Hand-over note after the visit to a contract machining shop.

They deburr by hand and want a batch vibratory finishing bowl, run wet, that rubs loose parts against ceramic media. Four more shops have asked for the same; plan on 40 a year.

**What it must do**
- Hold at least 115 litres and carry 200 kg of ceramic media and parts. No steel media.
- Take parts up to 125 mm across. Their media starts at 8 mm.
- Shake 2 to 6 mm peak to peak in the everyday setting, at 1,000 to 1,400 cycles a minute. A fitter with hand tools must be able to change the action between cutting and polishing.
- Empty itself, without tipping, onto their own screen, whose rim stands 450 mm above the floor.
- Drain up to 2 litres of water a minute.

**Where it goes**
- The bay is 1.3 m wide and 1.4 m deep, on concrete that may be drilled. The loading edge may be 1,200 mm high at most.
- The empty machine must stay under 1,000 kg for their hoist.
- Their hoses are 10 mm for water and 38 mm for the drain.
- It must run on their spare motors: NEMA 184T, foot-mounted, 5 hp, 1,750 rpm, 460 V three-phase. The shaft is 28.575 by 69.85 mm, the foot holes lie at 190.5 by 139.7 mm, and the axis is 114.3 mm above the feet.

**Life and safety**
- Main bearings: 20,000 hours, which is five years of two shifts.
- Media wears everything it touches. The bowl must be renewable inside, not scrapped.
- Nobody may reach the drive until it has stopped.

**Cost and our shop**
- Works cost: 11,000 dollars at most.
- We are plate fabricators with a turning section. We have no deep-drawing press, and 40 a year will not pay for press tools.

---

**What shakes and what stands still**

The 125 mm part sets the channel. I make it 254 mm wide, twice the part, with a half-round floor so that the charge can roll, and 254 mm deep. On a mean radius of 364 mm the section of 576 cm² gives 576 cm² × 228.7 cm = 132 litres. A 200 mm channel of the same shape on that radius would hold only 82.

The motor decides the layout. Bolted to the bowl, it would be shaken by 1.6 mm each way at 130 rad/s, or 27 m/s², and a standard foot motor isn't built for that. Upright under the bowl, it needs 370 mm plus about 100 mm for a coupling that follows the swing. The lower weight's bolts end 340 mm above the floor, so the loading edge would rise from 1,058 to about 1,200 mm and use up the limit. So the motor stands on the base and belts drive an upright shaft that the bowl carries in its column. Clear of the bowl's side, the motor would fill the 1.3 m bay. Half under the rim, with its axis 490 mm from the centre, it leaves the machine 1.13 m wide.

Pulleys of 150 and 212 mm turn 1,750 rpm into 1,238. An eccentric weight sits at each end of the shaft, pulling 9.9 kN above and 13.5 kN below. Set 90° apart, they combine to 0.99 kg m of unbalance. On about 620 kg of bowl, lining and shaft that is 1.6 mm each way, or 3.2 mm across. The lower weight turns on its hub in two arc slots, from 45° to 135° of lead, against an engraved scale. Loose plates, up to five on a carrier, change the stroke. Both need only spanners.

Twelve coil springs of 9 mm wire carry the bowl, at about 37 N/mm each. With 230 kg in it the bowl sags 850 × 9.81 / 440 = 19 mm and bounces at 3.6 Hz, far below the shaft's 20.6 Hz. The price is a larger swing as it runs down through resonance. I estimate 6 kN sideways on the base there. At a friction of 0.4, a free-standing machine would need about 1,500 kg to stay put, which breaks the mass limit. Three welded angles with 19 mm holes take floor anchors instead.

**A shaft inside a shaking column**

Spherical roller bearings 22312, made for vibrating machines, sit 447 mm apart. The weights' pull turns with the shaft, so the outer rings are tight and the inner rings slide on. A lock nut holds the upper bearing; the lower one floats. For the same reason the shaft's bending stress is almost steady. With five plates it is about 150 MPa where the 50 mm end meets the lower bearing seat. Even doubled by the notch of the 4 mm fillet, that is under half the 650 MPa or so at which heat-treated 42CrMo4 of this size yields, and the belts add only about 7 MPa of alternating stress.

The housings are sand-cast ductile iron. Each would otherwise start as a 28 kg billet, and 80 a year justify a pattern. Grease goes in at two nipples on the skirt, through hoses, because the bearings can't be reached.

**Belts to a pulley that won't keep still**

The shaft's pulley orbits about 3 mm each way, and by my estimate 13 mm through resonance. On fixed centres that would ask 26 mm of a 1,612 mm belt, or 1.6 %. A bought rubber-sprung arm carries an idler on the slack run and gives way instead. The idler is 125 mm across, twice the smallest SPZ pulley, because it bends the belts backward. Its wheel is aluminium, so that it can follow at 20 Hz. A charge of 200 kg sinks the bowl by 200 × 9.81 / 440 = 4.5 mm. A shaft's pulley set 4 mm high would run almost true when charged, but over the 271 mm between idler and shaft's pulley the belts would be 0.85° out of line when the bowl is empty, and V-belts are usually allowed half a degree. So I set it 2.2 mm high: the belts are 0.47° out when empty, and 0.49° the other way under 200 kg. The 230 kg that the springs are rated for would make it 0.62°. Those are mean values: at full speed the bowl's rocking tilts the pulley by another 0.4° each way, so for moments in every turn the belts are up to 0.9° out under 200 kg. With nothing to spare, the motor's pulley is set by straightedge, 2.2 mm below the shaft's with the bowl empty, and the belts' flanks are checked for wear.

**A trough that can be relined**

The bowl is welded from laser-cut and rolled plate. Its half-torus floor is spun from 9.53 mm plate over a ring mandrel, which needs no press, and its rims are milled to fit column and wall. Plate, stock pipe and one mandrel are also the main answer to the cost aim; a cast bowl would need a metre-wide pattern. The seats for the bearing housings are bored in line after welding and stress relief.

Polyurethane of 90 Shore A is cast straight into the primed steel, 25 mm thick at the bottom and about 34 mm at the sides. Glued sheet would leave seams for the media to lift. The core must come out upward, so its faces have 0.5° of draft, and the ring on top of the column, which overhangs the lining by about 11 mm, is screwed on afterwards. For relining, the ring comes off and three eye bolts lift the bowl.

**Letting the charge out**

An inner dam with its own screen deck would duplicate the screen they have. I use a spout with a 150 mm lined bore. Level, its lip would stand 52 mm above the channel's bottom; sloped down 30°, the lip is 11 mm up. A urethane plug fills the bore flush with the channel, held by a cover and two M10 nuts. The operator stops the bowl, pulls the plug and restarts.

Water leaves through 19 holes of 4 mm. Two litres a minute through 239 mm² is 0.14 m/s, and 8 mm media stays in.

**Keeping hands out**

A sheet guard covers the motor's pulley and the idler, a screwed lid covers the upper weight, and a rubber curtain narrows the gap between bowl and base to 10 mm. The base's door gives access to the lower weight and belts. Its switch locks it, and a timer in the control panel, which stands apart and isn't part of this design, frees it 30 s after the stop. Guard and lid have no lock, so signs beside the guard's screws and on the lid say to lock off the supply and wait out the run-down before a screw is turned.

**Order of assembly**

1. Weld the base, hang the door, and fit the switch and tensioner.
2. Weld and bore the bowl, cast the lining, paint.
3. Fit the shaft with its upper housing on the bench and lower it in. Add the lower bearing, pulley and weights.
4. Set the springs on the base, lower the bowl, screw on the column ring.
5. Mount and wire the motor, lay in the belts, tension them, then fit guard, lid and plug.

**Against the note**

- Volume: met, 132 litres.
- Charge: met. The springs are rated for 230 kg, which leaves about 5 mm under the curtain at rest. Steel media would set it down on the base.
- Parts up to 125 mm: met, the narrowest bore is 150 mm.
- Stroke: to be tested; I estimate 3 mm across and 4 to 5 mm upward. At 135° of lead the sideways part falls below 2 mm while the rocking grows.
- Speed: met, 1,238 a minute.
- Adjustment by hand tools: met, two M16 bolts free the lower weight to turn 45° either way.
- Emptying without tipping: to be tested, because the last 11 mm layer leaves only by the bowl's throw. If it stays, the lining needs a ramp up to the lip.
- Screen rim at 450 mm: met. The spout's flange clears the floor by 533 mm when charged.
- Drainage and media size: met by calculation; the strainer needs clearing daily.
- Bay: met, 1.13 by 1.25 m with the plug in.
- Loading edge: met, 1,058 mm.
- Mass: met, about 840 kg: 620 kg on the springs and 220 kg of base, motor and guard.
- Hoses: met, the barbs are for 10 and 38 mm.
- Motor: feet, shaft and supply fit. To be tested: whether the spares have the thermal protector, the room for pilot terminals and the second cable entry that my wiring needs in the terminal box. Spares without them need a separate terminal box and a protector fitted to the windings.
- Bearings: met by calculation. With both carriers full and 135° of lead, each sees about 23 kN, and the shaft's weight adds about 1 kN to the upper one. With a factor of 1.2, (310/29)^(10/3) million turns at 1,238 rpm is about 36,000 hours.
- Renewable inside: met, with the column ring off the lining can be cut out and cast afresh.
- No reach to the drive: not yet met. The run-down must be timed against the 30 s, and the lock's release key, like a spanner on guard or lid, can open the way sooner. Before release, the key must give way to a slow release that cuts the motor first and frees the door only after the longest run-down, which has to be timed before one can be chosen. The signs on guard and lid are to name that time too, but they can't hold a spanner back, so both also need locks that open no sooner.
- Cost: not costed. Plate work, the spun floor, cast housings and bought drive parts serve it, but their prices and our hours must be added up against the 11,000 dollars before release.

Three weak spots remain, and the first must be cured. The gap between skirt and belt guard is 26 mm empty and 21 mm charged, and closes to about 11 mm through resonance, so it can pinch a finger; hands stay off until the bowl is still. Before release, a soft rubber apron along the skirt's edge must close the gap to fingers. It has to fold on the guard as the gap closes by up to 15 mm, so its length and softness must be worked out, and its fit and wear have to be tested through resonance. That swing rests on assumed damping and must be measured on the first machine. The belts' wear must be watched there too, because the rocking takes them past half a degree in every turn. That stays open: their maker must allow the 0.9°, or a type of belt that bears it must replace them. The model doesn't have the apron, the slow release and the locks on guard and lid yet.

design.py (build123d, millimetres) builds the pieces and their assembly, and ends with product, the parts list, where each made piece names the folder of its shop programs. Its other words: bodies: what moves as one, the first standing still; joins: how the copies of a body hold; joints: a tree, each at 0 in the pose drawn; after: joints that move first; holds_by: the pair that keeps a setting, or hand, or load; stops: copies that meet at the end of a range; couples: gears, screws, belts and cables; springs: their two ends; cables: drawn only; order: each copy with the way it comes from, and how far; show: about six seconds of the product at work; stands: false if it is held, hung or bolted down; mounted: what a wall, door or bench holds; comes_out: pulls right out; along: threaded on before the wire is fixed; bends: pressed aside as the other moves; carries: the load of its use; yearly: how many are made in a year; spec: the ratings, loads, sizes and flows of such a product; turn: leaves its place by turning; lead: screwed in along its way; drives: what moves each axis; tools: tool points with their payload; harnesses: wires and cables with their ends, holds and runs, cut to length; tolerances: datums, sizes and fits that matter, by piece. Part 1 of 5:

FILE: design.py
"""Batch vibratory finishing bowl, 5 cu ft, 5 hp. The door faces -y and the motor stands on +x."""

import math

from build123d import *
from build123d.topology import SkipClean


# Names that end in _AZ are bearings in degrees, from the door toward the motor.

# Stock plate and sheet
INCH = 25.4
GAUGE_22, GAUGE_18, GAUGE_11, GAUGE_10 = 0.76, 1.21, 3.04, 3.42
PLATE_1_4, PLATE_5_16, PLATE_3_8, PLATE_1_2, PLATE_5_8, PLATE_3_4, PLATE_1 = 6.35, 7.94, 9.53, 12.7, 15.88, 19.05, 25.4
FIT_UP = 0.1  # gap a side between cut edges that are welded, and inside the rolled shells, which are drawn tight round their plates before their seams are welded
SLIDE_FIT, LEAD_IN = 0.2, 2  # gap a side and chamfer, where a sized pipe slides into the bowl
ENAMEL = 0.1  # room for the paint under what lies on a painted face

# Fasteners, by thread
PITCH = {4: 0.7, 5: 0.8, 6: 1, 8: 1.25, 10: 1.5, 12: 1.75, 16: 2}
CORE = {4: 3.3, 5: 4.2, 6: 5, 8: 6.8, 10: 8.5, 12: 10.2, 16: 14}
CLEAR = {4: 4.5, 6: 7, 8: 9, 10: 11, 12: 13.5, 16: 17.5}
HEX_HEAD = {6: (10, 4), 8: (13, 5.3), 10: (16, 6.4), 12: (18, 7.5), 16: (24, 10)}  # across flats, height
CAP_HEAD = {4: (7, 3), 5: (8.5, 4), 8: (13, 6), 10: (16, 8)}  # diameter, key
SUNK_HEAD = {8: (17.92, 5)}  # diameter, key
NUT_H = {10: 8.4, 16: 14.8}
WASHER = {5: (5.3, 10, 0.6), 8: (8.4, 16, 1.6), 10: (10.5, 20, 2), 12: (13, 24, 2.5), 16: (17, 30, 3)}  # bore, outside, thickness
R_1_8, R_1_4, R_1_1_2 = (9.728, 0.907), (13.157, 1.337), (47.803, 2.309)  # pipe threads, ISO 7: diameter, pitch
R_1_8_CORE, R_1_4_CORE, R_1_1_2_CORE = 8.8, 11.8, 44.85

# Base
BASE_R, BASE_T, BASE_H = 285.75, PLATE_3_8, 508
BASE_IN, BASE_OUT = BASE_R - BASE_T, BASE_R + ENAMEL
BASE_FLOOR_T, WEEP_D, WEEP_R, WEEPS = PLATE_1_2, 8, 240, 4
BASE_TOP_R, BASE_TOP_BORE, BASE_TOP_T = 365, 330, PLATE_5_8
BASE_TOP_Z = BASE_H + BASE_TOP_T
MOTOR_AZ = 90
TAB_AZ = [50 + 120 * k for k in range(3)]
TAB_LEG, TAB_W, TAB_T, ANCHOR_R, ANCHOR_HOLE = 50.8, 45, PLATE_1_4, 311, 19  # for 5/8 in anchors: the springs shake the base sideways with 1.5 kN, and with 6 kN through resonance
BRACKET_HALF, BRACKET_X, BRACKET_Z, BRACKET_TOP = 133.35, 376, 127, 441
CHEEK_T, MOTOR_PLATE_T, SHELF_T = PLATE_3_8, PLATE_1_2, PLATE_1_4
CHEEK_Y = BRACKET_HALF - CHEEK_T
CHEEK_X0, CHEEK_X1 = math.sqrt(BASE_R**2 - CHEEK_Y**2), BRACKET_X - MOTOR_PLATE_T
SHELF_TOP, SHELF_IN = 415, 245
SHELF_Z = SHELF_TOP - SHELF_T
NOTCH_HALF, NOTCH_Z = 27, SHELF_Z  # way for the belts and their tensioner
EARTH_AZ, EARTH_Z, EARTH_D, EARTH_L = 60, 18, 19.05, 12

# Door
DOOR_HALF, DOOR_Z0, DOOR_Z1, DOOR_GAP = 40, 38, 400, 3
DOOR_FROM, DOOR_TO = 1 - DOOR_HALF, DOOR_HALF - 0.7
DOOR_Z, DOOR_H = DOOR_Z0 + DOOR_GAP, DOOR_Z1 - DOOR_Z0 - 2 * DOOR_GAP
DOOR_SWING = 110
KNUCKLE_D, KNUCKLES, HINGE_PIN, LEAF_T, LEAF_W = 11, 7, 6.35, 2.3, 22
HINGE_R = BASE_R + KNUCKLE_D / 2 + 0.2
PULL_AZ, PULL_Z, PULL_H, PULL_LEG, PULL_T = 21.5, 209, 114, INCH, INCH / 8
LATCH_FROM, LATCH_TO, LATCH_H, LATCH_T, LATCH_HOLE = 28.7, 49, 50.8, PLATE_1_4, 10
KNOB_AZ, KNOB_D, KNOB_H, KNOB_STUD = 45.5, 30, 14, 16
NAMEPLATE_AZ, NAMEPLATE_HALF, NAMEPLATE_Z, NAMEPLATE_H = -4.8, 15, 189, 82.5
NAMEPLATE_PINS = [(NAMEPLATE_AZ + side * (NAMEPLATE_HALF - 1), NAMEPLATE_Z + up) for side in (-1, 1) for up in (5, NAMEPLATE_H - 5)]
TAG_HALF, TAG_Z, TAG_H = 8.8, 284, 50.8

# Door interlock, locked while the weights run on
SWITCH_R, SWITCH_ANGLE, SWITCH_Z = 334, 10, 325  # its slot from the hinge, and its top
SWITCH_W, SWITCH_L, SWITCH_T, SWITCH_HEAD, SWITCH_ENTRY_L = 40, 190, 42, 32, 18
SWITCH_HOLES = [(x, -down) for x in (-15, 15) for down in (45, 175)]
SWITCH_BRACKET_FROM, SWITCH_BRACKET_TO = -SWITCH_L, -30
RELEASE_AZ, RELEASE_Z, RELEASE_CABLE_D = 128, 215, 5  # a key behind the motor frees the lock by a pull cable when the supply is off, and its outputs then stay off
RELEASE_THREAD, RELEASE_L, RELEASE_HEAD, RELEASE_SOCKET = (20, 1.5), 24, (27, 8), (10, 10)  # thread, its length, flats and height, the cable's socket
KEEPER_W, KEEPER_T, KEEPER_IN, KEEPER_OUT, KEEPER_PLAY, KEEPER_HOLES = 16, 3, 28, 30, 0.3, (32, 44)  # the switch's tongue
KEEPER_SHELF_W, KEEPER_SHELF_T, KEEPER_SHELF_FROM = 28, PLATE_1_4, SWITCH_W / 2 + 4
KEEPER_FLOAT, KEEPER_SHIMS, SHIM_T, SHIM_L = 2, 3, GAUGE_22, 26  # the tongue is set in line after welding: sideways and in depth in wide holes, and in height by shims

# Bowl
WALL_R, WALL_T, SKIRT_Z, RIM_Z = 533.4, PLATE_5_16, 540, 1055
WALL_IN = WALL_R - WALL_T
DECK_Z, DECK_T = 630, PLATE_5_8
DECK_TOP = DECK_Z + DECK_T
COLUMN_PIPE, COLUMN_R, COLUMN_T = (16 * INCH, 12.7), 202.5, 11  # 16 in pipe, turned round outside and inside
TROUGH_R = (WALL_IN + COLUMN_R) / 2
FLOOR_R, FLOOR_T = 162, PLATE_3_8  # outside of the half torus as spun
TROUGH_Z = DECK_TOP + FLOOR_R
CHANNEL_R = 127
STEP_Z, STEP_H = TROUGH_Z + CHANNEL_R, 8
LINING_RIM_R, LINING_TOP = 502, RIM_Z + 3
LINING_DRAFT, SPOUT_DRAFT = (math.tan(math.radians(angle)) for angle in (0.5, 0.25))  # for the cores of channel and spout
TOP_Z, RING_R, RING_T, RING_BORE, RECESS_D, RECESS_H = 1198, 244.5, PLATE_1, 334, 436, 6
RING_Z, LID_Z, RING_CHAMFER = TOP_Z - RING_T, TOP_Z - RECESS_H, 1.5
LID_D, LID_T, LID_SCREW_R = RECESS_D - 3, GAUGE_11, 185
LID_SCREW_AZ = [10 + 120 * k for k in range(3)]
COLUMN_FLANGE_T, RING_SCREW_R, RING_SCREW_SINK = PLATE_3_4, 180, 18.5  # the ring overhangs the channel, so it is screwed on once the lining's core is out
COLUMN_TOP = RING_Z - COLUMN_FLANGE_T
RING_SCREW_AZ = [az + side * 30 for az in LID_SCREW_AZ for side in (-1, 1)]
LIFTING_AZ = [az + 60 for az in LID_SCREW_AZ]  # for eye bolts in the column's flange
VENT_AZ, VENT_R, VENT_D = (-21, 159), 85, 101.6
SCREEN_D, SCREEN_T, MESH_PITCH, MESH_HOLE = 127, GAUGE_18, 8, 6
TUBE_R, TUBE_T, TUBE_SEAT_R = 10.75 * INCH / 2, 12.7, 135  # 10 in pipe, with a turned seat for deck and ribs
BREATHER_AZ, BREATHER_AT, BREATHER_D = 35, 14, 6  # keeps the air between the two inner seals from building up pressure
LOWER_SEAT_Z, UPPER_SEAT_Z, BEARING_PLATE_T, LOWER_PLATE_R = 560, 985, 24, 180
UPPER_PLATE_R, FACING_D, FACING_H = COLUMN_R - COLUMN_T - SLIDE_FIT, 256, PLATE_1 - BEARING_PLATE_T
TUBE_Z0, TUBE_Z1 = LOWER_SEAT_Z + BEARING_PLATE_T, UPPER_SEAT_Z - BEARING_PLATE_T
RIB_AZ, RIB_T = [5 + 60 * k for k in range(6)], PLATE_1_2
AIR_AZ, AIR_R, AIR_D = [az - 30 for az in RIB_AZ], 164, 28  # cooling holes
RIM_HOLE_AZ, RIM_HOLE_Z, RIM_HOLE_D = (-25, -18, -11), 1025, 3.2
INLET_AZ, INLET_Z, INLET_D, INLET_FLANGE, INLET_FLANGE_T = -52.5, 1005, 22 - 2 * FIT_UP, 38, 4
INLET_AXIS, INLET_DROP, INLET_TAIL = 17, 20, 14  # the elbow
INLET_L, INLET_BORE, INLET_TAP, INLET_CORE_L = WALL_R - LINING_RIM_R, 9, 14, 18
GREASE_AZ, GREASE_Z, GREASE_SPIGOT, GREASE_BOSS_D, GREASE_BOSS_L = (-27.7, -21.5), 582, 16 - 2 * FIT_UP, 22, 26
GREASE_SPIGOT_L = WALL_T + 0.15
DRAIN_AZ, DRAIN_D, DRAIN_BORE, DRAIN_Z0, DRAIN_Z1, STRAINER_D = 155, 60, 44, 618, 662, 70
DRAIN_L, DRAIN_THREAD_L, DRAIN_RECESS_D, DRAIN_LAND, DRAIN_ELBOW_IN = DRAIN_Z1 - DRAIN_Z0, 22, 49, 12, 17  # the elbow wedges two turns past its gauge length of 12.7
STRAINER_BORE, STRAINER_SPIGOT_L, STRAINER_BARB, STRAINER_PLAY, STRAINER_HOLE, STRAINER_PITCH = 37, 18, 0.8, 0.2, 4, 7
STRAINER_FLAT, STRAINER_RAMP, STRAINER_SLIT, STRAINER_LEGS, STRAINER_NOTCH = 30.5, 60, 3, 6, (4, 12, 3)  # the notch: deep, wide, high under the rim

# Spout and plug, along the spout from the middle of the channel
SPOUT_AZ, SPOUT_SLOPE, SPOUT_D, SPOUT_T = 21, 30, 168, GAUGE_10
SPOUT_BORE = 150  # in the lining, which runs through to the mouth
SPOUT_START, SPOUT_END = 131, 348
SPOUT_COPE = 9  # degrees by which its inner end falls back to each side, to follow the channel's floor
SPOUT_LIP = 1.6  # the tube stands proud of its flange, and squeezes the gasket by a fifth when the cover lies on its spacers
SPOUT_L = SPOUT_END + SPOUT_LIP - SPOUT_START
FLANGE_D, FLANGE_T, GASKET_T, COVER_T = 8.75 * INCH, PLATE_1_2, PLATE_5_16, PLATE_5_16
COVER_S = SPOUT_END + GASKET_T
COVER_FACE = COVER_S + COVER_T
COVER_BOLT_X = (-98, 98)
HANDLE_D, HANDLE_SPAN, HANDLE_H, HANDLE_BEND = 12.7, 190, 40, 16
PLUG_D, PLUG_DISC_S, PLUG_DISC_D, PLUG_DISC_T = SPOUT_BORE - 2, 152, 127, PLATE_1_4  # the head is free in the bore
WIPER_SEAT_D, WIPER_BORE, WIPER_W, WIPER_LIP, WIPER_NIP, WIPER_AT = 135, 134, 10, 1.5, 1.1, 10  # a soft lip keeps fines out of the spout, and drags on its bore as far as the mouth
STEM_S, STEM_D, STEM_T = PLUG_DISC_S + PLUG_DISC_T, 60.3, 3.9  # 2 in pipe
STEM_VENT_D, STEM_VENT_AT, PLUG_TRAVEL = 4, 15, 270
SPOUT_THROAT = SPOUT_BORE + 2 * SPOUT_DRAFT * (SPOUT_END + SPOUT_LIP - STEM_S)
SPOUT_MOUTH, SPOUT_FLARE = SPOUT_BORE + 5, 5  # it leads the wiper in

# Suspension
SPRING_AZ, SPRING_R = [20 + 30 * k for k in range(12)], 317.5
SPRING_D, SPRING_WIRE, SPRING_COILS, SPRING_FREE = 76.2, 9, 6, 108  # 37 N/mm each: the bowl sags 14 empty and 19 charged, and rings at 2.5 to 6 Hz against the shaft's 20
ROCK, SWING = 0.4, 1.6  # degrees each way: at full speed, and as the empty bowl runs down through resonance; all springs bear up to 2.5
SEAT_D, SEAT_T, SEAT_H, SEAT_FLOOR, SEAT_BORE, SEAT_WELL = 80, 6, 30, 10, 16.2, 30
SEAT_GRIP, SEAT_NOSE = 0.4, (3, 8)  # the end coils are forced over the spigots, so that each spring is fast to base and bowl
SLEEVE_D, SLEEVE_T = 15.875, 2.4
SPRING_Z = BASE_TOP_Z + SEAT_T
SPRING_L = DECK_Z - SEAT_T - SPRING_Z
TRANSIT_AZ, TRANSIT_R = [35 + 120 * k for k in range(3)], 312  # three M16 bolts tie the bowl down for shipping
CURTAIN_T, CURTAIN_GAP = 4.76, 10  # the gap is narrower than a finger, and wider than sag and stroke under the rated charge
CURTAIN_NIP = 0.3  # squeezed so far by its clamp
CURTAIN_R, CURTAIN_Z = LOWER_PLATE_R + CURTAIN_T - CURTAIN_NIP, BASE_TOP_Z + CURTAIN_GAP
BAND_W, BAND_T, BAND_Z, BAND_AZ = 12, 0.8, LOWER_SEAT_Z + BEARING_PLATE_T / 2, 35

# Bearing units, outward from the face that they seat on
BEARING_BORE, BEARING_OD, BEARING_B, ROLLER_D, ROLLERS = 60, 130, 46, 18, 14  # 22312
RACEWAY_R, ROLLER_L, CONTACT_ANGLE, LUBE_GROOVE_R, LUBE_HOLE_D = 58, 17, 13, 2.5, 3
HOUSING_D, HOUSING_FLANGE_D, HOUSING_FLANGE_T, HOUSING_IN, HOUSING_OUT = 170, 250, 22, -34, 39  # the lock nut stands out far enough for a hook spanner
HOUSING_BOLT_R, COVER_SCREW_R, COVER_SCREW_TAP, COVER_SCREW_CORE_L, HOUSING_BOLTS = 105, 75, 17, 21, 6
# The weights' pull turns with the shaft, so the outer rings are tight (N6 to P6) and the inner rings slide on (g6).
HOUSING_SEAT_D, SHAFT_SEAT_D = BEARING_OD - 0.04, BEARING_BORE - 0.02
BEARING_AT, BEARING_FLOAT, END_PLAY, INNER_SEAL_AT = -12, 1, 0.2, -20
COVER_SPIGOT, COVER_FLANGE_T, COVER_ROOM, COVER_H = HOUSING_OUT - BEARING_AT - BEARING_B - END_PLAY, 16, 16, 27
INNER_SEAL, OUTER_SEAL = (75, 95, 10), (50, 72, 8)  # DIN 3760: shaft, outside, width
LOCK_NUT_D, LOCK_NUT_H, LOCK_NUT_PITCH = 80, 16, 2
PORT_TAP, PORT_CORE_L, GREASE_WAY_D, RELIEF_WAY_L, RELIEF_ANGLE = 10, 13, 6, 35, 60
SPILL_KNEE, SPILL_ANGLE, SPILL_PIPE, SPILL_IN = 15, 45, (10.2, 6.2, 150), 7  # the lower bearing's spent grease drops to the base's floor, opposite the belts and outside the weight
LOWER_PORT_AZ, UPPER_PORT_AZ = AIR_AZ[0], AIR_AZ[2]

# Shaft and weights
LOWER_HUB_Z, UPPER_HUB_Z = 440, 1060
HUB_BORE, HUB_L, HUB_D, HUB_FLANGE_D, HUB_FLANGE_T = 45, 50, 76, 150, 20
SHAFT_Z0, SHAFT_Z1 = LOWER_HUB_Z - HUB_L + 1, UPPER_HUB_Z + HUB_L - 1
LOWER_SHOULDER_Z, UPPER_SHOULDER_Z = LOWER_SEAT_Z - BEARING_AT + BEARING_FLOAT, UPPER_SEAT_Z + BEARING_AT
SHAFT_D, SEAL_LAND_L, HUB_SEAT_D = 80, 30, HUB_BORE - 0.02
THREAD_FROM, THREAD_TO, THREAD_RELIEF = BEARING_B + 2.5, BEARING_B + LOCK_NUT_H + 2, (57, 4)  # from the upper shoulder
SHAFT_GROOVE_AT, SHAFT_GROOVE, SHAFT_GROOVE_LAND = BEARING_B + 2 * BEARING_FLOAT, (57, 2.15), 7  # DIN 471, from the lower shoulder
O_RING, O_RING_GROOVE, O_RING_AT = (55, 3), (55.2, 4), BEARING_FLOAT + BEARING_B / 2  # it keeps the floating inner ring from creeping under the belts' pull
END_TAP, END_CORE_L, END_WASHER_D, END_WASHER_T = 36, 42, 63.5, PLATE_1_2
KEY_W, KEY_H, KEY_L, KEY_IN_SHAFT, KEY_IN_HUB = 14, 9, 36, 5.5, 3.8  # DIN 6885
LEAD, LEAD_RANGE, LEAD_TICK = 90, 45, 15
TICK_W, TICK_DEEP, TICK_R, INDEX_R = 1.2, 0.4, (40, 46), (32.5, 35.5)
CARRIER_T, CARRIER_RING_R, CARRIER_CHAMFER, CLAMP_R = PLATE_3_4, 85, 1, 57
WEIGHT_R0, WEIGHT_R1, WEIGHT_HALF, WEIGHT_T, WEIGHT_BOLT_R, WEIGHT_BOLT_ANGLE = 88, 165, 60, PLATE_1_4, 127, 30
TOOLING_HOLES = ((70, 180), (145, -48), (145, 48))  # radius, angle
UPPER_PLATES, LOWER_PLATES = 2, 4  # the bolts take five at most
CARRIER_FACE = HUB_FLANGE_T + CARRIER_T

# Motor: NEMA 184T, from its shaft's shoulder
MOTOR_H, MOTOR_A, MOTOR_B, MOTOR_C, MOTOR_FOOT_T = 114.3, 190.5, 139.7, 69.85, 12
MOTOR_SHAFT_D, MOTOR_SHAFT_L, MOTOR_KEY = 28.575, 69.85, 6.35
MOTOR_X, MOTOR_Z = BRACKET_X + MOTOR_H, 419
MOTOR_CORE_R, MOTOR_FIN_R, MOTOR_FIN_PITCH, MOTOR_FRONT, MOTOR_BACK, MOTOR_END = 88, 103, 16.5, -47, -194, -300
MOTOR_HUB, MOTOR_FINS, MOTOR_LUG_AZ = -1, 8, 56  # the top of the end shield's hub; fins a side; the lug of its drain
MOTOR_FEET = [(side * MOTOR_A / 2, -MOTOR_C - back) for side in (-1, 1) for back in (0, MOTOR_B)]
BOX_W, BOX_H, BOX_Z, BOX_WALL, BOX_FLOOR, BOX_RIM, BOX_LID = 108, 96, -98, 5, 108, 158, 10  # terminal box
BOARD_Z, BOARD_T, TERMINAL_PITCH, TERMINAL_NUT = BOX_Z + 18, 12, 20, 4
EARTH_STUD, BOND_STUD = (40, BOX_Z - 8), (124, BOX_Z - 28)
BLOCK_AT, BLOCK_W, BLOCK_L, BLOCK_H = (-36, BOX_Z - 22), 36, 20, 14  # pilot terminals
BLOCK_POLES, BLOCK_PITCH, BLOCK_ROWS_APART, BLOCK_MOUTH = 6, 5.8, 10, (4.5, 3)
MOTOR_RPM, MOTOR_TORQUE = 1750, 20.3

# Belt drive: two SPZ 1612
BELT_Z, GROOVE_PITCH, PULLEY_W = 467.5, 12, 28
PULLEY_RISE = 2.2  # the shaft's pulley stands so much higher under the empty bowl, and as much too low under 200 kg: the belts stay within half a degree, but for the bowl's rocking; set the motor's pulley so much below it with the bowl empty
MOTOR_PULLEY_D, SHAFT_PULLEY_D = 150, 212  # large, so that the idler has its travel between the belts' runs
GROOVE_W, GROOVE_OVER, GROOVE_DEEP, GROOVE_ANGLE, BELT_H = 8.5, 2, 11, 38, 8  # ISO 4183
BUSH_1610, BUSH_2012 = (57, 25.4, 53.97, 9.53), (70, 31.8, 66.67, 11.11)  # large end, length, screw circle, screws

# Belt tensioner: the shaft's pulley orbits 6 across with the bowl, so the idler rides on a rubber-sprung arm, and is light enough to follow at 20 Hz
TENSIONER_X, TENSIONER_Y, TENSIONER_H, TENSIONER_SQUARE, TENSIONER_TAP = 200, -92, 78, 45, 25  # it hangs from the base's top
TENSIONER_FOOT, TENSIONER_CORE, TENSIONER_PLAY = (65, 10), (27, 40), 0.5  # diameter and length of foot and core
ARM_L, ARM_W, ARM_T, ARM_HOLE, ARM_ANGLE = 130, 50, 8, 12.5, 24.8
ARM_Z = BASE_H - TENSIONER_H
ARM_TOP = ARM_Z + ARM_T
# A degree of the arm is 2 of belt: the orbit of 13 in resonance takes 26 of belt, and the rubber gives 15 degrees each way.
ARM_WOUND, ARM_RIDE = 15, 3  # degrees: wound up to 255 N, for 140 N in the slack run of each belt; each way at full speed
STOP_L, STOP_T, STOP_AT = 30, PLATE_5_16, 122  # two lugs on the shelf, so far along the arm
ARM_SLACK = ARM_ANGLE - math.degrees(math.asin((STOP_T - CHEEK_Y + ARM_W / 2 - TENSIONER_Y) / ARM_L))  # degrees back to the outer stop with the bolt slackened, which frees 44 of belt for fitting
ARM_TAKE_UP = 20  # degrees on to the inner stop, or 2.5 % of the belts' length: as they stretch, the body is turned after the arm and bolted up again
IDLER_X, IDLER_Y = TENSIONER_X + ARM_L * math.cos(math.radians(ARM_ANGLE)), TENSIONER_Y + ARM_L * math.sin(math.radians(ARM_ANGLE))
IDLER_D, IDLER_W, IDLER_LIP, IDLER_HUB_D, IDLER_WALL = 125, 40, 3, 66, 5  # twice the least pulley of SPZ belts, as it bends them backward
IDLER_BEARING, CIRCLIP_GROOVE = (25, 52, 15), (55, 2.15)  # 6205, DIN 472
IDLER_SEAT_D = IDLER_BEARING[1] - 0.025  # N6: still tight with the aluminium 30 K warmer
IDLER_SPACER_L = 17
IDLER_BEARING_Z = ARM_TOP + IDLER_SPACER_L
SPINDLE_Z = IDLER_BEARING_Z + 2 * IDLER_BEARING[2]
SPINDLE_D, SPINDLE_L, SPINDLE_TAP, SPINDLE_CORE_L = IDLER_BEARING[0] - 0.01, SPINDLE_Z - ARM_TOP - 1, 25, 30
SPINDLE_HEAD_D, SPINDLE_HEAD_H, SPINDLE_FLATS = 31, 14, 24

# Belt guard: its floor slides onto the motor plate, and its flanks run on as two springy ears that seat on the drum like a vee
GUARD_T, GUARD_NOSE_X, GUARD_NOSE_R = GAUGE_11, 483, 92
GUARD_Z = BRACKET_TOP + GUARD_T
GUARD_TOP_Z = 511
GUARD_LEAN = math.degrees(math.asin((BASE_OUT - GUARD_NOSE_R) / GUARD_NOSE_X))
GUARD_SEAT_AZ = (GUARD_LEAN, 180 - GUARD_LEAN)
GUARD_EAR_FROM, GUARD_FLOOR_FROM, GUARD_TOP_FROM = -20, 70, 235  # along a flank, from its seat on the drum
GUARD_GAP = 3  # to drum, base top, cheeks and motor
GUARD_SCREW_Z, GUARD_SCREW_SLOT = (458, 484), (18, 10)
SIGN_W, SIGN_H, SIGN_AT, SIGN_Z = 90, 40, 90, 474  # one on each flank, so far along from its screws
LID_SIGN_AZ, LID_SIGN_R = VENT_AZ[0] + 90, 140  # and one on the lid, between the vents
GUARD_SLOT, TONGUE_W, TONGUE_T, TONGUE_Z = MOTOR_SHAFT_D + 8, 76, PLATE_1_4, 433
COLLAR_R, COLLAR_Z, COLLAR_SHORT = 33, MOTOR_Z + MOTOR_HUB + GUARD_GAP, 5  # two half rings round the motor's shaft; the guard's is so many degrees short at each end

# Wiring and grease lines
LEAD_D, CABLE_D = 16, 6.2  # the supply lead, and the door switch's cable
LEAD_GLAND, CABLE_GLAND, SWITCH_GLAND = (25, 30, 30, LEAD_D + 0.1), (16, 19, 23, CABLE_D + 0.1), (20, 24, 26, CABLE_D + 0.1)  # thread, across flats, height, bore as tightened
GLAND_PITCH, GLAND_THREAD_L, JACKET_IN = 1.5, 9, 12
ENTRY_Y, SIDE_ENTRY_Y, SIDE_ENTRY_Z, DRUM_ENTRY_AZ, CABLE_Z = 140, 142, BOX_Z + 16, 116, 95
SUPPLY_PLUG_D, SUPPLY_PLUG_L, SUPPLY_PLUG_GRIP, SUPPLY_PLUG_AT, SUPPLY_PLUG_AZ = 46, 106, 45, (-790, 378), -105
CLIP_D, CLIP_W, CLIP_T, CLIP_LINER, CLIP_LINER_W, CLIP_SCREW_X, CLIP_ARC = 6, 12, 0.8, 1.5, 14.4, 11.5, 275
LEAD_CLIP_AZ, LEAD_CLIP_Z, LEAD_CLIP_SCREW_X, LEAD_CLIP_ARC = (135, 160), 170, 14.5, 294
STRAP_AZ, STRAP_R, STRAP_CLIP_R = 215, 300, 352  # the spring seats insulate the bowl, so a strap earths it
CABLE_CLIP_AZ, CABLE_CLIP_R = (67, 92), math.sqrt(BASE_IN**2 - (CLIP_W / 2) ** 2)
CHEEK_CLIP_X, CHEEK_CLIP_Z, BOND_X, BOND_Z, RING_LUG_T = 318, (150, 260), 338, 240, 1.2
HOSE_CLIP_R, HOSE_APART, TOP_CLIP_ANGLES = (385, 270), 24, (-80, -45)
TOP_CLIP_TAP, TOP_CLIP_CORE_L = 11, 14
HOSE_BUSH_D, HOSE_BUSH_L, HOSE_BUSH_RIM, HOSE_BUSH_RIM_T = AIR_D - 0.4, 14, 34, 3
PORT_R, FITTING_H, ELBOW_AXIS, ELBOW_REACH = HOUSING_FLANGE_D / 2, 19, 14, 21

UP, DOWN = (Align.CENTER, Align.CENTER, Align.MIN), (Align.CENTER, Align.CENTER, Align.MAX)
FLIP = Rot(180, 0, 0)


def polar(az, r, z=0.0):
    return (r * math.sin(math.radians(az)), -r * math.cos(math.radians(az)), z)


def radial(az, r, z):
    """A place on an upright cylinder: z points outward, y upward."""
    return Rot(0, 0, az) * Pos(0, -r, z) * Rot(90, 0, 0)


SPOUT = radial(SPOUT_AZ, TROUGH_R, TROUGH_Z) * Rot(SPOUT_SLOPE, 0, 0)
INLET = radial(INLET_AZ, WALL_R, INLET_Z)
STRAINER = Pos(polar(DRAIN_AZ, TROUGH_R, DRAIN_Z1)) * Rot(0, 0, DRAIN_AZ)
HINGE = Rot(0, 0, -DOOR_HALF) * Pos(0, -HINGE_R, DOOR_Z)
KNOB = radial(KNOB_AZ, BASE_OUT + LATCH_T, PULL_Z)
SWITCH = Pos(polar(-DOOR_HALF, HINGE_R, SWITCH_Z)) * Rot(0, 0, SWITCH_ANGLE) * Pos(SWITCH_R + SWITCH_T / 2, (SWITCH_W - KEEPER_IN) / 2, 0) * radial(-90, 0, 0)
SWITCH_ENTRY = Pos(0, -SWITCH_L, SWITCH_T / 2) * Rot(90, 0, 0)
SWITCH_SLOT = Pos(0, -(SWITCH_HEAD + KEEPER_T) / 2, SWITCH_T / 2) * Rot(-90, 0, 0)
SWITCH_RELEASE = Pos(-SWITCH_W / 2, RELEASE_Z - SWITCH_Z, SWITCH_T / 2) * Rot(0, -90, 0)
RELEASE = radial(RELEASE_AZ, BASE_R, RELEASE_Z)
KEEPER = SWITCH * SWITCH_SLOT
KEEPER_SHELF = KEEPER * Pos(0, 0, -KEEPER_SHIMS * SHIM_T - KEEPER_SHELF_T)
DRUM_AXIS = SWITCH.inverse().position
SWITCH_HEEL = DRUM_AXIS.X + math.sqrt(BASE_IN**2 - (DRUM_AXIS.Z + TAB_LEG) ** 2)  # so that the bracket's toe meets the drum
MOTOR = Pos(MOTOR_X, 0, MOTOR_Z)
IDLER, TENSIONER = Pos(IDLER_X, IDLER_Y, 0), Pos(TENSIONER_X, TENSIONER_Y, 0)
ARM_STOPS = [Pos(TENSIONER_X + STOP_AT, -CHEEK_Y, 0), TENSIONER * Rot(0, 0, ARM_ANGLE + ARM_TAKE_UP) * Pos(STOP_AT, ARM_W / 2, 0)]
GUARD_SCREWS = [radial(az, BASE_OUT + GUARD_T, z) for az in GUARD_SEAT_AZ for z in GUARD_SCREW_Z]
SIGNS = [radial(az, BASE_OUT + GUARD_T + ENAMEL, SIGN_Z) * Pos(side * SIGN_AT, 0, 0) for az, side in zip(GUARD_SEAT_AZ, (1, -1))]
SIGNS += [Pos(polar(LID_SIGN_AZ, LID_SIGN_R, LID_Z + LID_T + ENAMEL)) * Rot(0, 0, LID_SIGN_AZ)]
UPPER_UNIT = Pos(0, 0, UPPER_SEAT_Z) * Rot(0, 0, UPPER_PORT_AZ - 90)
LOWER_UNIT = Pos(0, 0, LOWER_SEAT_Z) * Rot(0, 0, LOWER_PORT_AZ - 90) * FLIP
UPPER_WEIGHT = Pos(0, 0, UPPER_HUB_Z)
LOWER_WEIGHT = Pos(0, 0, LOWER_HUB_Z) * Rot(0, 0, -LEAD) * FLIP  # it leads: the shaft turns clockwise from above
SHAFT_PULLEY = Pos(0, 0, BELT_Z + PULLEY_RISE - PULLEY_W / 2) * Rot(0, 0, -LEAD)
MOTOR_PULLEY = Pos(MOTOR_X, 0, BELT_Z + PULLEY_W / 2) * FLIP
KEYS = [seat * Pos(d / 2 - KEY_IN_SHAFT, 0, along) * Rot(0, 90, 0) for seat, d, along in ((UPPER_WEIGHT, HUB_BORE, 24), (LOWER_WEIGHT, HUB_BORE, 24), (SHAFT_PULLEY, OUTER_SEAL[0], 16))]
ENTRY = Pos(0, ENTRY_Y, BOX_Z - BOX_H / 2) * FLIP
SIDE_ENTRY = Pos(-BOX_W / 2, SIDE_ENTRY_Y, SIDE_ENTRY_Z) * Rot(0, -90, 0)
TERMINALS = [Pos(k * TERMINAL_PITCH, BOX_FLOOR + BOARD_T, BOARD_Z + row * TERMINAL_PITCH / 2) * Rot(-90, 0, 0) for row in (-1, 1) for k in (-1, 0, 1)]
TERMINALS += [Pos(EARTH_STUD[0], BOX_FLOOR + BOARD_T, EARTH_STUD[1]) * Rot(-90, 0, 0), Pos(-BOX_W / 2, *BOND_STUD) * Rot(0, -90, 0)]  # earth, inside and outside
BLOCK = Pos(BLOCK_AT[0], BOX_FLOOR, BLOCK_AT[1]) * Rot(-90, 0, 0)
DRUM_ENTRY = radial(DRUM_ENTRY_AZ, BASE_R, CABLE_Z)
SUPPLY_PLUG = Pos(SUPPLY_PLUG_AT) * radial(SUPPLY_PLUG_AZ, 0, SUPPLY_PLUG_D / 2)
CABLE_CLIPS = [radial(az, CABLE_CLIP_R, CABLE_Z) * Rot(0, 180, 90) for az in CABLE_CLIP_AZ]
CHEEK_CLIPS = [Pos(CHEEK_CLIP_X, BRACKET_HALF, z) * Rot(-90, 0, 180) for z in CHEEK_CLIP_Z]
STRAP_CLIPS = [Rot(0, 0, STRAP_AZ) * Pos(0, -STRAP_CLIP_R, z) * turn for z, turn in ((BASE_TOP_Z, Location()), (DECK_Z, FLIP))]
LEAD_CLIPS = [radial(az, BASE_R, LEAD_CLIP_Z) * Rot(0, 0, 90) for az in LEAD_CLIP_AZ]
BOND = Pos(BOND_X, BRACKET_HALF, BOND_Z) * Rot(-90, 0, 0)
BONDS = [BOND, Pos(polar(STRAP_AZ, STRAP_R, BASE_TOP_Z)), Pos(polar(STRAP_AZ, STRAP_R, DECK_Z)) * FLIP]
HOSE_CLIPS = [Rot(0, 0, LOWER_PORT_AZ) * Pos(side * HOSE_APART / 2, -r, DECK_Z) * Rot(0, 0, 90 - 90 * side) * FLIP for side in (-1, 1) for r in HOSE_CLIP_R]
TOP_CLIPS = [Rot(0, 0, angle) * Pos(PORT_R + ELBOW_AXIS, 0, FACING_H) for angle in TOP_CLIP_ANGLES]
CLIP_SCREW, LEAD_CLIP_SCREW = (Pos(x, 0, 2 * CLIP_T + 0.2) for x in (CLIP_SCREW_X, LEAD_CLIP_SCREW_X))
PORT = Pos(PORT_R, 0, HOUSING_FLANGE_T / 2) * Rot(0, 90, 0)
GREASE_FITTINGS = [radial(az, WALL_R - GREASE_BOSS_L, GREASE_Z) * FLIP for az in GREASE_AZ] + [LOWER_UNIT * PORT]
HOSE_BUSHES = [Pos(polar(LOWER_PORT_AZ, AIR_R, DECK_Z)) * FLIP, Pos(polar(LOWER_PORT_AZ, AIR_R, UPPER_SEAT_Z + FACING_H))]
CURTAIN_EYE = radial(LOWER_PORT_AZ, CURTAIN_R - CURTAIN_T / 2, LOWER_SEAT_Z - HOUSING_FLANGE_T / 2)
RELIEF = Rot(0, 0, RELIEF_ANGLE) * Pos(HOUSING_D / 2, 0, COVER_FLANGE_T / 2) * Rot(0, 90, 0)
UPPER_RELIEF, LOWER_RELIEF = (unit * Pos(0, 0, HOUSING_OUT) * RELIEF for unit in (UPPER_UNIT, LOWER_UNIT))
SPILL_MOUTH = Pos(0, 0, SPILL_KNEE) * Rot(0, -SPILL_ANGLE, 0) * Pos(0, 0, SPILL_KNEE)
JACKING_AT = [Rot(0, 0, angle) * Pos(HOUSING_BOLT_R, 0, 0) for angle in (120, 300)]
HOUSING_BOLT_AT = [Rot(0, 0, 360 / HOUSING_BOLTS * (k + 0.5)) * Pos(HOUSING_BOLT_R, 0, 0) for k in range(HOUSING_BOLTS)]
COVER_SCREW_AT = [Rot(0, 0, 360 / HOUSING_BOLTS * (k + 0.5)) * Pos(COVER_SCREW_R, 0, 0) for k in range(HOUSING_BOLTS)]
CLAMP_AT = [Pos(0, side * CLAMP_R, 0) for side in (-1, 1)]
TOOLING_AT = [Rot(0, 0, angle) * Pos(r, 0, 0) for r, angle in TOOLING_HOLES]
WEIGHT_BOLT_AT = [Rot(0, 0, side * WEIGHT_BOLT_ANGLE) * Pos(WEIGHT_BOLT_R, 0, 0) for side in (-1, 1)]


# Sketches and bodies that several pieces share


def half_section(*points):
    """Half of a round piece, as (radius, height); a third size rounds that corner."""
    with BuildSketch(Plane.XZ) as half:
        with BuildLine():
            Polyline(*[point[:2] for point in points], close=True)
        make_face()
        for r, z, radius in [point for point in points if len(point) == 3]:
            fillet(half.vertices().sort_by_distance((r, z, 0))[0], radius)
    return half.sketch


def ring_section(outside, inside):
    return half_section(*outside, *inside[::-1])


def blind_thread(d, length, core, core_length):
    """The room of a tapped hole below z = 0, with its core hole and the drill's point."""
    with BuildPart() as room:
        revolve(half_section((0, 0), (d / 2, 0), (d / 2, -length), (core / 2, -length), (core / 2, -core_length), (0, -core_length - 0.3 * core)), Axis.Z)
    return room.part


def annulus(outside, inside):
    with BuildSketch() as ring:
        Circle(outside)
        Circle(inside, mode=Mode.SUBTRACT)
    return ring.sketch


def sector(r0, r1, az0, az1, z=0.0):
    """Part of a ring, between two bearings."""
    inner, outer = ([polar(az, r) for az in (az0, (az0 + az1) / 2, az1)] for r in (r0, r1))
    with BuildSketch(Plane.XY.offset(z)) as part_ring:
        with BuildLine():
            ThreePointArc(*outer)
            Line(outer[2], inner[2])
            ThreePointArc(*inner[::-1])
            Line(inner[0], outer[0])
        make_face()
    return part_ring.sketch


def hexagon(flats, z0, z1):
    """A hexagon with its corners turned off at both ends."""
    r, corner, edge = flats / 2 - 0.05, flats * 0.58, flats * 0.062
    with BuildPart() as head:
        with BuildSketch(Plane.XY.offset(z0)):
            RegularPolygon(flats / 2, 6, major_radius=False)
        extrude(amount=z1 - z0)
        revolve(half_section((0, z0), (r, z0), (corner, z0 + edge), (corner, z1 - edge), (r, z1), (0, z1)), Axis.Z, mode=Mode.INTERSECT)
    return head.part


def tube(outside, inside, length):
    with BuildPart() as length_of_tube:
        extrude(annulus(outside, inside), length)
    return length_of_tube.part


# Base


def make_base_drum():
    with BuildPart() as drum:
        extrude(annulus(BASE_R, BASE_IN), BASE_H)
        extrude(sector(BASE_IN - 5, BASE_R + 5, -DOOR_HALF, DOOR_HALF, DOOR_Z0), DOOR_Z1 - DOOR_Z0, mode=Mode.SUBTRACT)
        extrude(sector(BASE_IN - 5, BASE_R + 5, MOTOR_AZ - NOTCH_HALF, MOTOR_AZ + NOTCH_HALF, NOTCH_Z), BASE_H, mode=Mode.SUBTRACT)
        with Locations(radial(KNOB_AZ, BASE_R, PULL_Z), *GUARD_SCREWS):
            Cylinder(8 / 2, 3 * BASE_T, mode=Mode.SUBTRACT)
        with Locations(*[clip * CLIP_SCREW for clip in CABLE_CLIPS], *[clip * LEAD_CLIP_SCREW for clip in LEAD_CLIPS]):
            Cylinder(5 / 2, 3 * BASE_T, mode=Mode.SUBTRACT)
        with Locations(DRUM_ENTRY):
            Cylinder(CABLE_GLAND[0] / 2, 3 * BASE_T, mode=Mode.SUBTRACT)
        with Locations(RELEASE):
            Cylinder(RELEASE_THREAD[0] / 2, 3 * BASE_T, mode=Mode.SUBTRACT)
    return drum.part


def make_base_floor():
    with BuildPart() as floor:
        Cylinder(BASE_IN - FIT_UP, BASE_FLOOR_T, align=UP)
        with PolarLocations(WEEP_R, WEEPS):
            Hole(WEEP_D / 2)
    return floor.part


def make_base_top():
    with BuildPart() as top:
        extrude(annulus(BASE_TOP_R, BASE_TOP_BORE / 2), BASE_TOP_T)
        with Locations(*[polar(az, SPRING_R) for az in SPRING_AZ]):
            Hole(10 / 2)
        with Locations(*[polar(az, TRANSIT_R) for az in TRANSIT_AZ]):
            Hole(CLEAR[16] / 2)
        with Locations(TENSIONER):
            Hole(CLEAR[12] / 2)
        with Locations(polar(STRAP_AZ, STRAP_R), Pos(0, 0, -BASE_H) * STRAP_CLIPS[0] * CLIP_SCREW):
            Hole(5 / 2)
    return top.part


def make_anchor_tab():
    """2 x 2 x 1/4 in angle, its heel at the origin."""
    with BuildPart() as tab:
        with BuildSketch(Plane.YZ):
            Polygon((0, 0), (TAB_LEG, 0), (TAB_LEG, TAB_T), (TAB_T, TAB_T), (TAB_T, TAB_LEG), (0, TAB_LEG), align=None)
        extrude(amount=TAB_W / 2, both=True)
        with Locations((0, ANCHOR_R - BASE_R)):
            Hole(ANCHOR_HOLE / 2)
    return tab.part


def make_bracket_cheek(rear):
    """The rear one runs up to the base's top; the idler swings out over the front one."""
    with BuildPart() as cheek:
        with BuildSketch():
            Rectangle(CHEEK_X1 - CHEEK_X0, (BASE_H if rear else BRACKET_TOP) - BRACKET_Z, align=Align.MIN)
        extrude(amount=CHEEK_T)
        if rear:  # for the two cable clips and the earth bond
            with Locations(*[(at.position.X - CHEEK_X0, at.position.Z - BRACKET_Z) for at in (*[clip * CLIP_SCREW for clip in CHEEK_CLIPS], BOND)]):
                Hole(5 / 2)
    return cheek.part


def make_motor_plate():
    with BuildPart() as plate:
        with BuildSketch():
            Rectangle(2 * BRACKET_HALF, BRACKET_TOP - BRACKET_Z, align=(Align.CENTER, Align.MIN))
            with Locations((0, TONGUE_Z - BRACKET_Z)):  # for the guard's tongue
                Rectangle(TONGUE_W + 2 * SLIDE_FIT, BRACKET_TOP - TONGUE_Z, align=(Align.CENTER, Align.MIN), mode=Mode.SUBTRACT)
        extrude(amount=MOTOR_PLATE_T)
        with Locations(*[(y, MOTOR_Z + z - BRACKET_Z) for y, z in MOTOR_FEET]):  # NEMA 184T feet
            Hole(10 / 2)
    return plate.part


def make_bracket_shelf():
    """Shuts the bracket under the belts, lies in the drum's notch and carries the stops of the tensioner's arm"""
    with BuildPart() as shelf:
        with BuildSketch():
            with Locations((SHELF_IN, 0)):
                Rectangle(CHEEK_X1 - SHELF_IN, 2 * (CHEEK_Y - FIT_UP), align=(Align.MIN, Align.CENTER))
        extrude(amount=SHELF_T)
    return shelf.part


def make_arm_stop():
    """One keeps the idler off the guard, the other keeps the belts' runs apart"""
    with BuildPart() as stop:
        with BuildSketch():
            Rectangle(STOP_L, ARM_TOP - SHELF_TOP)
        extrude(amount=STOP_T)
    return stop.part


def make_earth_boss():
    with BuildPart() as boss:
        Cylinder(EARTH_D / 2, EARTH_L, align=UP)
        chamfer(boss.edges().sort_by(Axis.Z)[-1], 1)
        Hole(6 / 2)
    return boss.part


# Door


def make_door():
    with BuildPart() as door:
        extrude(sector(BASE_IN, BASE_R, DOOR_FROM, DOOR_TO), DOOR_H)
        with Locations(*[radial(az, BASE_R, z - DOOR_Z) for az, z in NAMEPLATE_PINS]):
            Cylinder(2.5 / 2, 3 * BASE_T, mode=Mode.SUBTRACT)
    return door.part


def make_hinge_leaf(on_door):
    """Continuous weld-on hinge about z. The jamb's leaf carries the pin."""
    pitch = DOOR_H / KNUCKLES
    with BuildPart() as leaf:
        with BuildSketch():
            Circle(KNUCKLE_D / 2)
            if on_door:
                with Locations((0, HINGE_R)):
                    add(sector(BASE_R, BASE_R + LEAF_T, 0.7, math.degrees(LEAF_W / BASE_R)))
            else:
                Rectangle(LEAF_T, LEAF_W, align=Align.MIN)
        extrude(amount=DOOR_H)
        with Locations(*[(0, 0, (k + 0.5) * pitch) for k in range(0 if on_door else 1, KNUCKLES, 2)]):
            Cylinder(KNUCKLE_D / 2 + 1.5, pitch + 0.2, mode=Mode.SUBTRACT)
        if on_door:
            Hole(HINGE_PIN / 2 + 0.05)
        else:
            Cylinder(HINGE_PIN / 2, DOOR_H, align=UP)
    return leaf.part


def make_door_pull():
    """1 x 1 x 1/8 in angle, with its heel on the z axis; the leg along y stands on the door."""
    with BuildPart() as pull:
        with BuildSketch():
            Rectangle(PULL_LEG, PULL_T, align=Align.MIN)
            Rectangle(PULL_T, PULL_LEG, align=Align.MIN)
        extrude(amount=PULL_H / 2, both=True)
    return pull.part


def make_latch_tab():
    with BuildPart() as tab:
        extrude(sector(BASE_OUT, BASE_OUT + LATCH_T, LATCH_FROM, LATCH_TO), LATCH_H / 2, both=True)
        with Locations(radial(KNOB_AZ, BASE_R, 0)):
            Cylinder(LATCH_HOLE / 2, 3 * LATCH_T, mode=Mode.SUBTRACT)
    return tab.part


def make_door_knob():
    r = KNOB_D / 2
    with BuildPart() as knob:
        revolve(half_section((0, 0), (r - 1, 0), (r, 1), (r, KNOB_H / 2, 2), (r - 5, KNOB_H, 2), (0, KNOB_H)), Axis.Z)
        with PolarLocations(r + 0.8, 20):
            Hole(1.5)
        Hole(9 / 2)
    return knob.part


def make_door_knob_stud():
    with BuildPart() as stud:
        revolve(half_section((0, -KNOB_STUD), (3.4, -KNOB_STUD), (4, 0.6 - KNOB_STUD), (4, 0), (4.5, 0), (4.5, KNOB_H + 3, 2), (0, KNOB_H + 3)), Axis.Z)
    return stud.part


def make_nameplate():
    with BuildPart() as plate:
        extrude(sector(BASE_OUT, BASE_OUT + GAUGE_22, NAMEPLATE_AZ - NAMEPLATE_HALF, NAMEPLATE_AZ + NAMEPLATE_HALF), NAMEPLATE_H)
        with Locations(*[radial(az, BASE_R, z - NAMEPLATE_Z) for az, z in NAMEPLATE_PINS]):
            Cylinder(3 / 2, 10, mode=Mode.SUBTRACT)
    return plate.part


def make_serial_tag():
    with BuildPart() as tag:
        extrude(sector(BASE_OUT, BASE_OUT + GAUGE_22, NAMEPLATE_AZ - TAG_HALF, NAMEPLATE_AZ + TAG_HALF), TAG_H)
    return tag.part


def make_nameplate_pin():
    """ISO 8746, 2.5 x 6, as driven."""
    with BuildPart() as pin:
        revolve(half_section((0, -6), (0.95, -6), (1.26, -5.25), (1.26, 0), (2.2, 0), (1.8, 0.8), (1, 1.35), (0, 1.5)), Axis.Z)
    return pin.part


def make_door_switch():
    """Its back lies on z = 0; the body hangs along -y from the head, and the tongue leaves toward +x"""
    with BuildPart() as switch:
        Box(SWITCH_W, SWITCH_L, SWITCH_T, align=(Align.CENTER, Align.MAX, Align.MIN))
        fillet(switch.edges().filter_by(Axis.Z), 2)
        with Locations((0, -SWITCH_HEAD, SWITCH_T / 2)):  # the head turns on the body
            Box(SWITCH_W, 1, SWITCH_T, mode=Mode.SUBTRACT)
            Box(SWITCH_W - 2, 1, SWITCH_T - 2)
        with Locations(SWITCH_SLOT * Pos(SWITCH_W / 2, 0, -KEEPER_PLAY)):
            Box(2 * (KEEPER_IN + 2), KEEPER_W + 2 * KEEPER_PLAY, KEEPER_T + 2 * KEEPER_PLAY, align=UP, mode=Mode.SUBTRACT)
        with Locations(*SWITCH_HOLES):
            Hole(5.3 / 2)
        with Locations(SWITCH_ENTRY):
            Hole(SWITCH_GLAND[0] / 2, SWITCH_ENTRY_L)
        with Locations(SWITCH_RELEASE):
            Cylinder(RELEASE_SOCKET[0] / 2, RELEASE_SOCKET[1], align=UP)
    return switch.part


def make_door_release():
    """A lock barrel that seats on z = 0; its cable leaves toward -z"""
    flats, high = RELEASE_HEAD
    with BuildPart() as barrel:
        revolve(shank(RELEASE_THREAD[0], RELEASE_L), Axis.Z)
        add(hexagon(flats, 0, high))
        Cylinder(RELEASE_SOCKET[0] / 2, RELEASE_L + RELEASE_SOCKET[1], align=DOWN)
        with Locations((0, 0, high)):  # keyhole
            Box(2, 9, high, align=DOWN, mode=Mode.SUBTRACT)
    return barrel.part


def make_door_switch_tongue():
    with BuildPart() as tongue:
        with Locations(SWITCH_SLOT):
            with Locations((SWITCH_W / 2 - KEEPER_IN, 0)):
                Box(KEEPER_IN + KEEPER_OUT, KEEPER_W, KEEPER_T, align=(Align.MIN, Align.CENTER, Align.MIN))
            with Locations(*[(x, 0) for x in KEEPER_HOLES]):
                Hole(4.3 / 2)
    return tongue.part


def make_switch_bracket():
    """2 x 2 x 1/4 in angle, with its heel on the y axis; the switch seats on z = 0"""
    with BuildPart() as bracket:
        with BuildSketch(Plane.XZ.offset(-SWITCH_BRACKET_TO)):
            Rectangle(TAB_LEG, TAB_T, align=Align.MIN)
            Rectangle(TAB_T, TAB_LEG, align=Align.MIN)
        extrude(amount=SWITCH_BRACKET_TO - SWITCH_BRACKET_FROM)
        with Locations(*[(SWITCH_HEEL - x, y) for x, y in SWITCH_HOLES]):
            Hole(5 / 2)
    return bracket.part


def make_tongue_shelf():
    """Stands in from the door, under the switch's tongue"""
    axis = KEEPER.inverse().position
    with BuildPart() as shelf:
        with BuildSketch() as outline:
            with Locations((KEEPER_SHELF_FROM, 0)):
                Rectangle(BASE_IN, KEEPER_SHELF_W, align=(Align.MIN, Align.CENTER))
            with Locations((axis.X, axis.Y)):
                Circle(BASE_IN, mode=Mode.INTERSECT)
            fillet(outline.vertices().group_by(Axis.X)[0], 4)
        extrude(amount=KEEPER_SHELF_T)
        with Locations(*[(x, 0) for x in KEEPER_HOLES]):
            Hole(4 / 2 + KEEPER_FLOAT)
    return shelf.part


def tongue_plate(thickness, hole):
    with BuildPart() as plate:
        with BuildSketch():
            with Locations((sum(KEEPER_HOLES) / 2, 0)):
                RectangleRounded(SHIM_L, KEEPER_W, 3)
        extrude(amount=thickness)
        with Locations(*[(x, 0) for x in KEEPER_HOLES]):
            Hole(hole / 2)
    return plate.part


def make_tongue_shim():
    return tongue_plate(SHIM_T, CLEAR[4])


def make_tongue_nut_plate():
    return tongue_plate(KEEPER_SHELF_T, 4)

# Bowl


def make_outer_wall():
    with BuildPart() as wall:
        extrude(annulus(WALL_R, WALL_IN), RIM_Z - SKIRT_Z)
        with Locations((0, 0, -SKIRT_Z)):
            with Locations(SPOUT):
                Cylinder(SPOUT_D / 2 + SLIDE_FIT, SPOUT_END, align=UP, mode=Mode.SUBTRACT)
            with Locations(INLET):
                Cylinder(INLET_D / 2 + FIT_UP, 3 * WALL_T, mode=Mode.SUBTRACT)
            with Locations(*[radial(az, WALL_R, GREASE_Z) for az in GREASE_AZ]):
                Cylinder(GREASE_SPIGOT / 2 + FIT_UP, 3 * WALL_T, mode=Mode.SUBTRACT)
            with Locations(*[radial(az, WALL_R, RIM_HOLE_Z) for az in RIM_HOLE_AZ]):
                Cylinder(RIM_HOLE_D / 2, 3 * WALL_T, mode=Mode.SUBTRACT)
    return wall.part


def trough_section(sides, *radii, band=15):
    """The sides, closed below by half circles about the middle of the channel, in bands."""
    arcs = [Plane.XZ * Pos(TROUGH_R, 0) * Edge.make_circle(radius, start_angle=angle, end_angle=angle + band) for radius in radii for angle in range(180, 360, band)]
    return Face(Wire([*sides.edges(), *arcs]))


def make_channel_floor():
    """Half a torus, its rims at z = 0"""
    with BuildLine(Plane.XZ) as rims:
        for side in (-1, 1):
            Line((TROUGH_R + side * FLOOR_R, 0), (TROUGH_R + side * (FLOOR_R - FLOOR_T), 0))
    with BuildPart() as ports:
        with Locations(Pos(0, 0, -TROUGH_Z) * SPOUT):
            Cylinder(SPOUT_D / 2 + SLIDE_FIT, SPOUT_END, align=UP)
        with Locations(polar(DRAIN_AZ, TROUGH_R, -FLOOR_R)):
            Cylinder(DRAIN_D / 2 + FIT_UP, FLOOR_R)
        Cylinder(COLUMN_R + SLIDE_FIT, FLOOR_R)  # both rims are milled to size
        extrude(annulus(WALL_R, WALL_IN - FIT_UP), FLOOR_R / 2, both=True)
    with SkipClean(), BuildPart() as floor:
        revolve(trough_section(rims, FLOOR_R, FLOOR_R - FLOOR_T), Axis.Z, clean=False)
        add(ports.part, clean=False, mode=Mode.SUBTRACT)
    return floor.part


def make_deck():
    """The bowl's bottom and upper spring ring"""
    with BuildPart() as deck:
        with BuildSketch():
            add(annulus(WALL_IN - FIT_UP, TUBE_SEAT_R + SLIDE_FIT))
            with Locations(polar(SPOUT_AZ, WALL_R)):
                Circle(SPOUT_BORE / 2, mode=Mode.SUBTRACT)  # clears the spout, and vents the room outside the floor
        extrude(amount=DECK_T)
        with Locations(*[polar(az, SPRING_R) for az in SPRING_AZ]):
            Hole(10 / 2)
        with Locations(*[polar(az, TRANSIT_R) for az in TRANSIT_AZ]):
            Hole(16 / 2)
        with Locations(*[polar(az, r) for az in AIR_AZ for r in (AIR_R, COLUMN_R + 35)]):
            Hole(AIR_D / 2)
        with Locations(polar(DRAIN_AZ, TROUGH_R)):
            Hole(DRAIN_D / 2 + FIT_UP)
        with Locations(polar(STRAP_AZ, STRAP_R), *[Pos(0, 0, -DECK_Z) * clip * CLIP_SCREW for clip in (*HOSE_CLIPS, STRAP_CLIPS[1])]):
            Hole(5 / 2)
    return deck.part
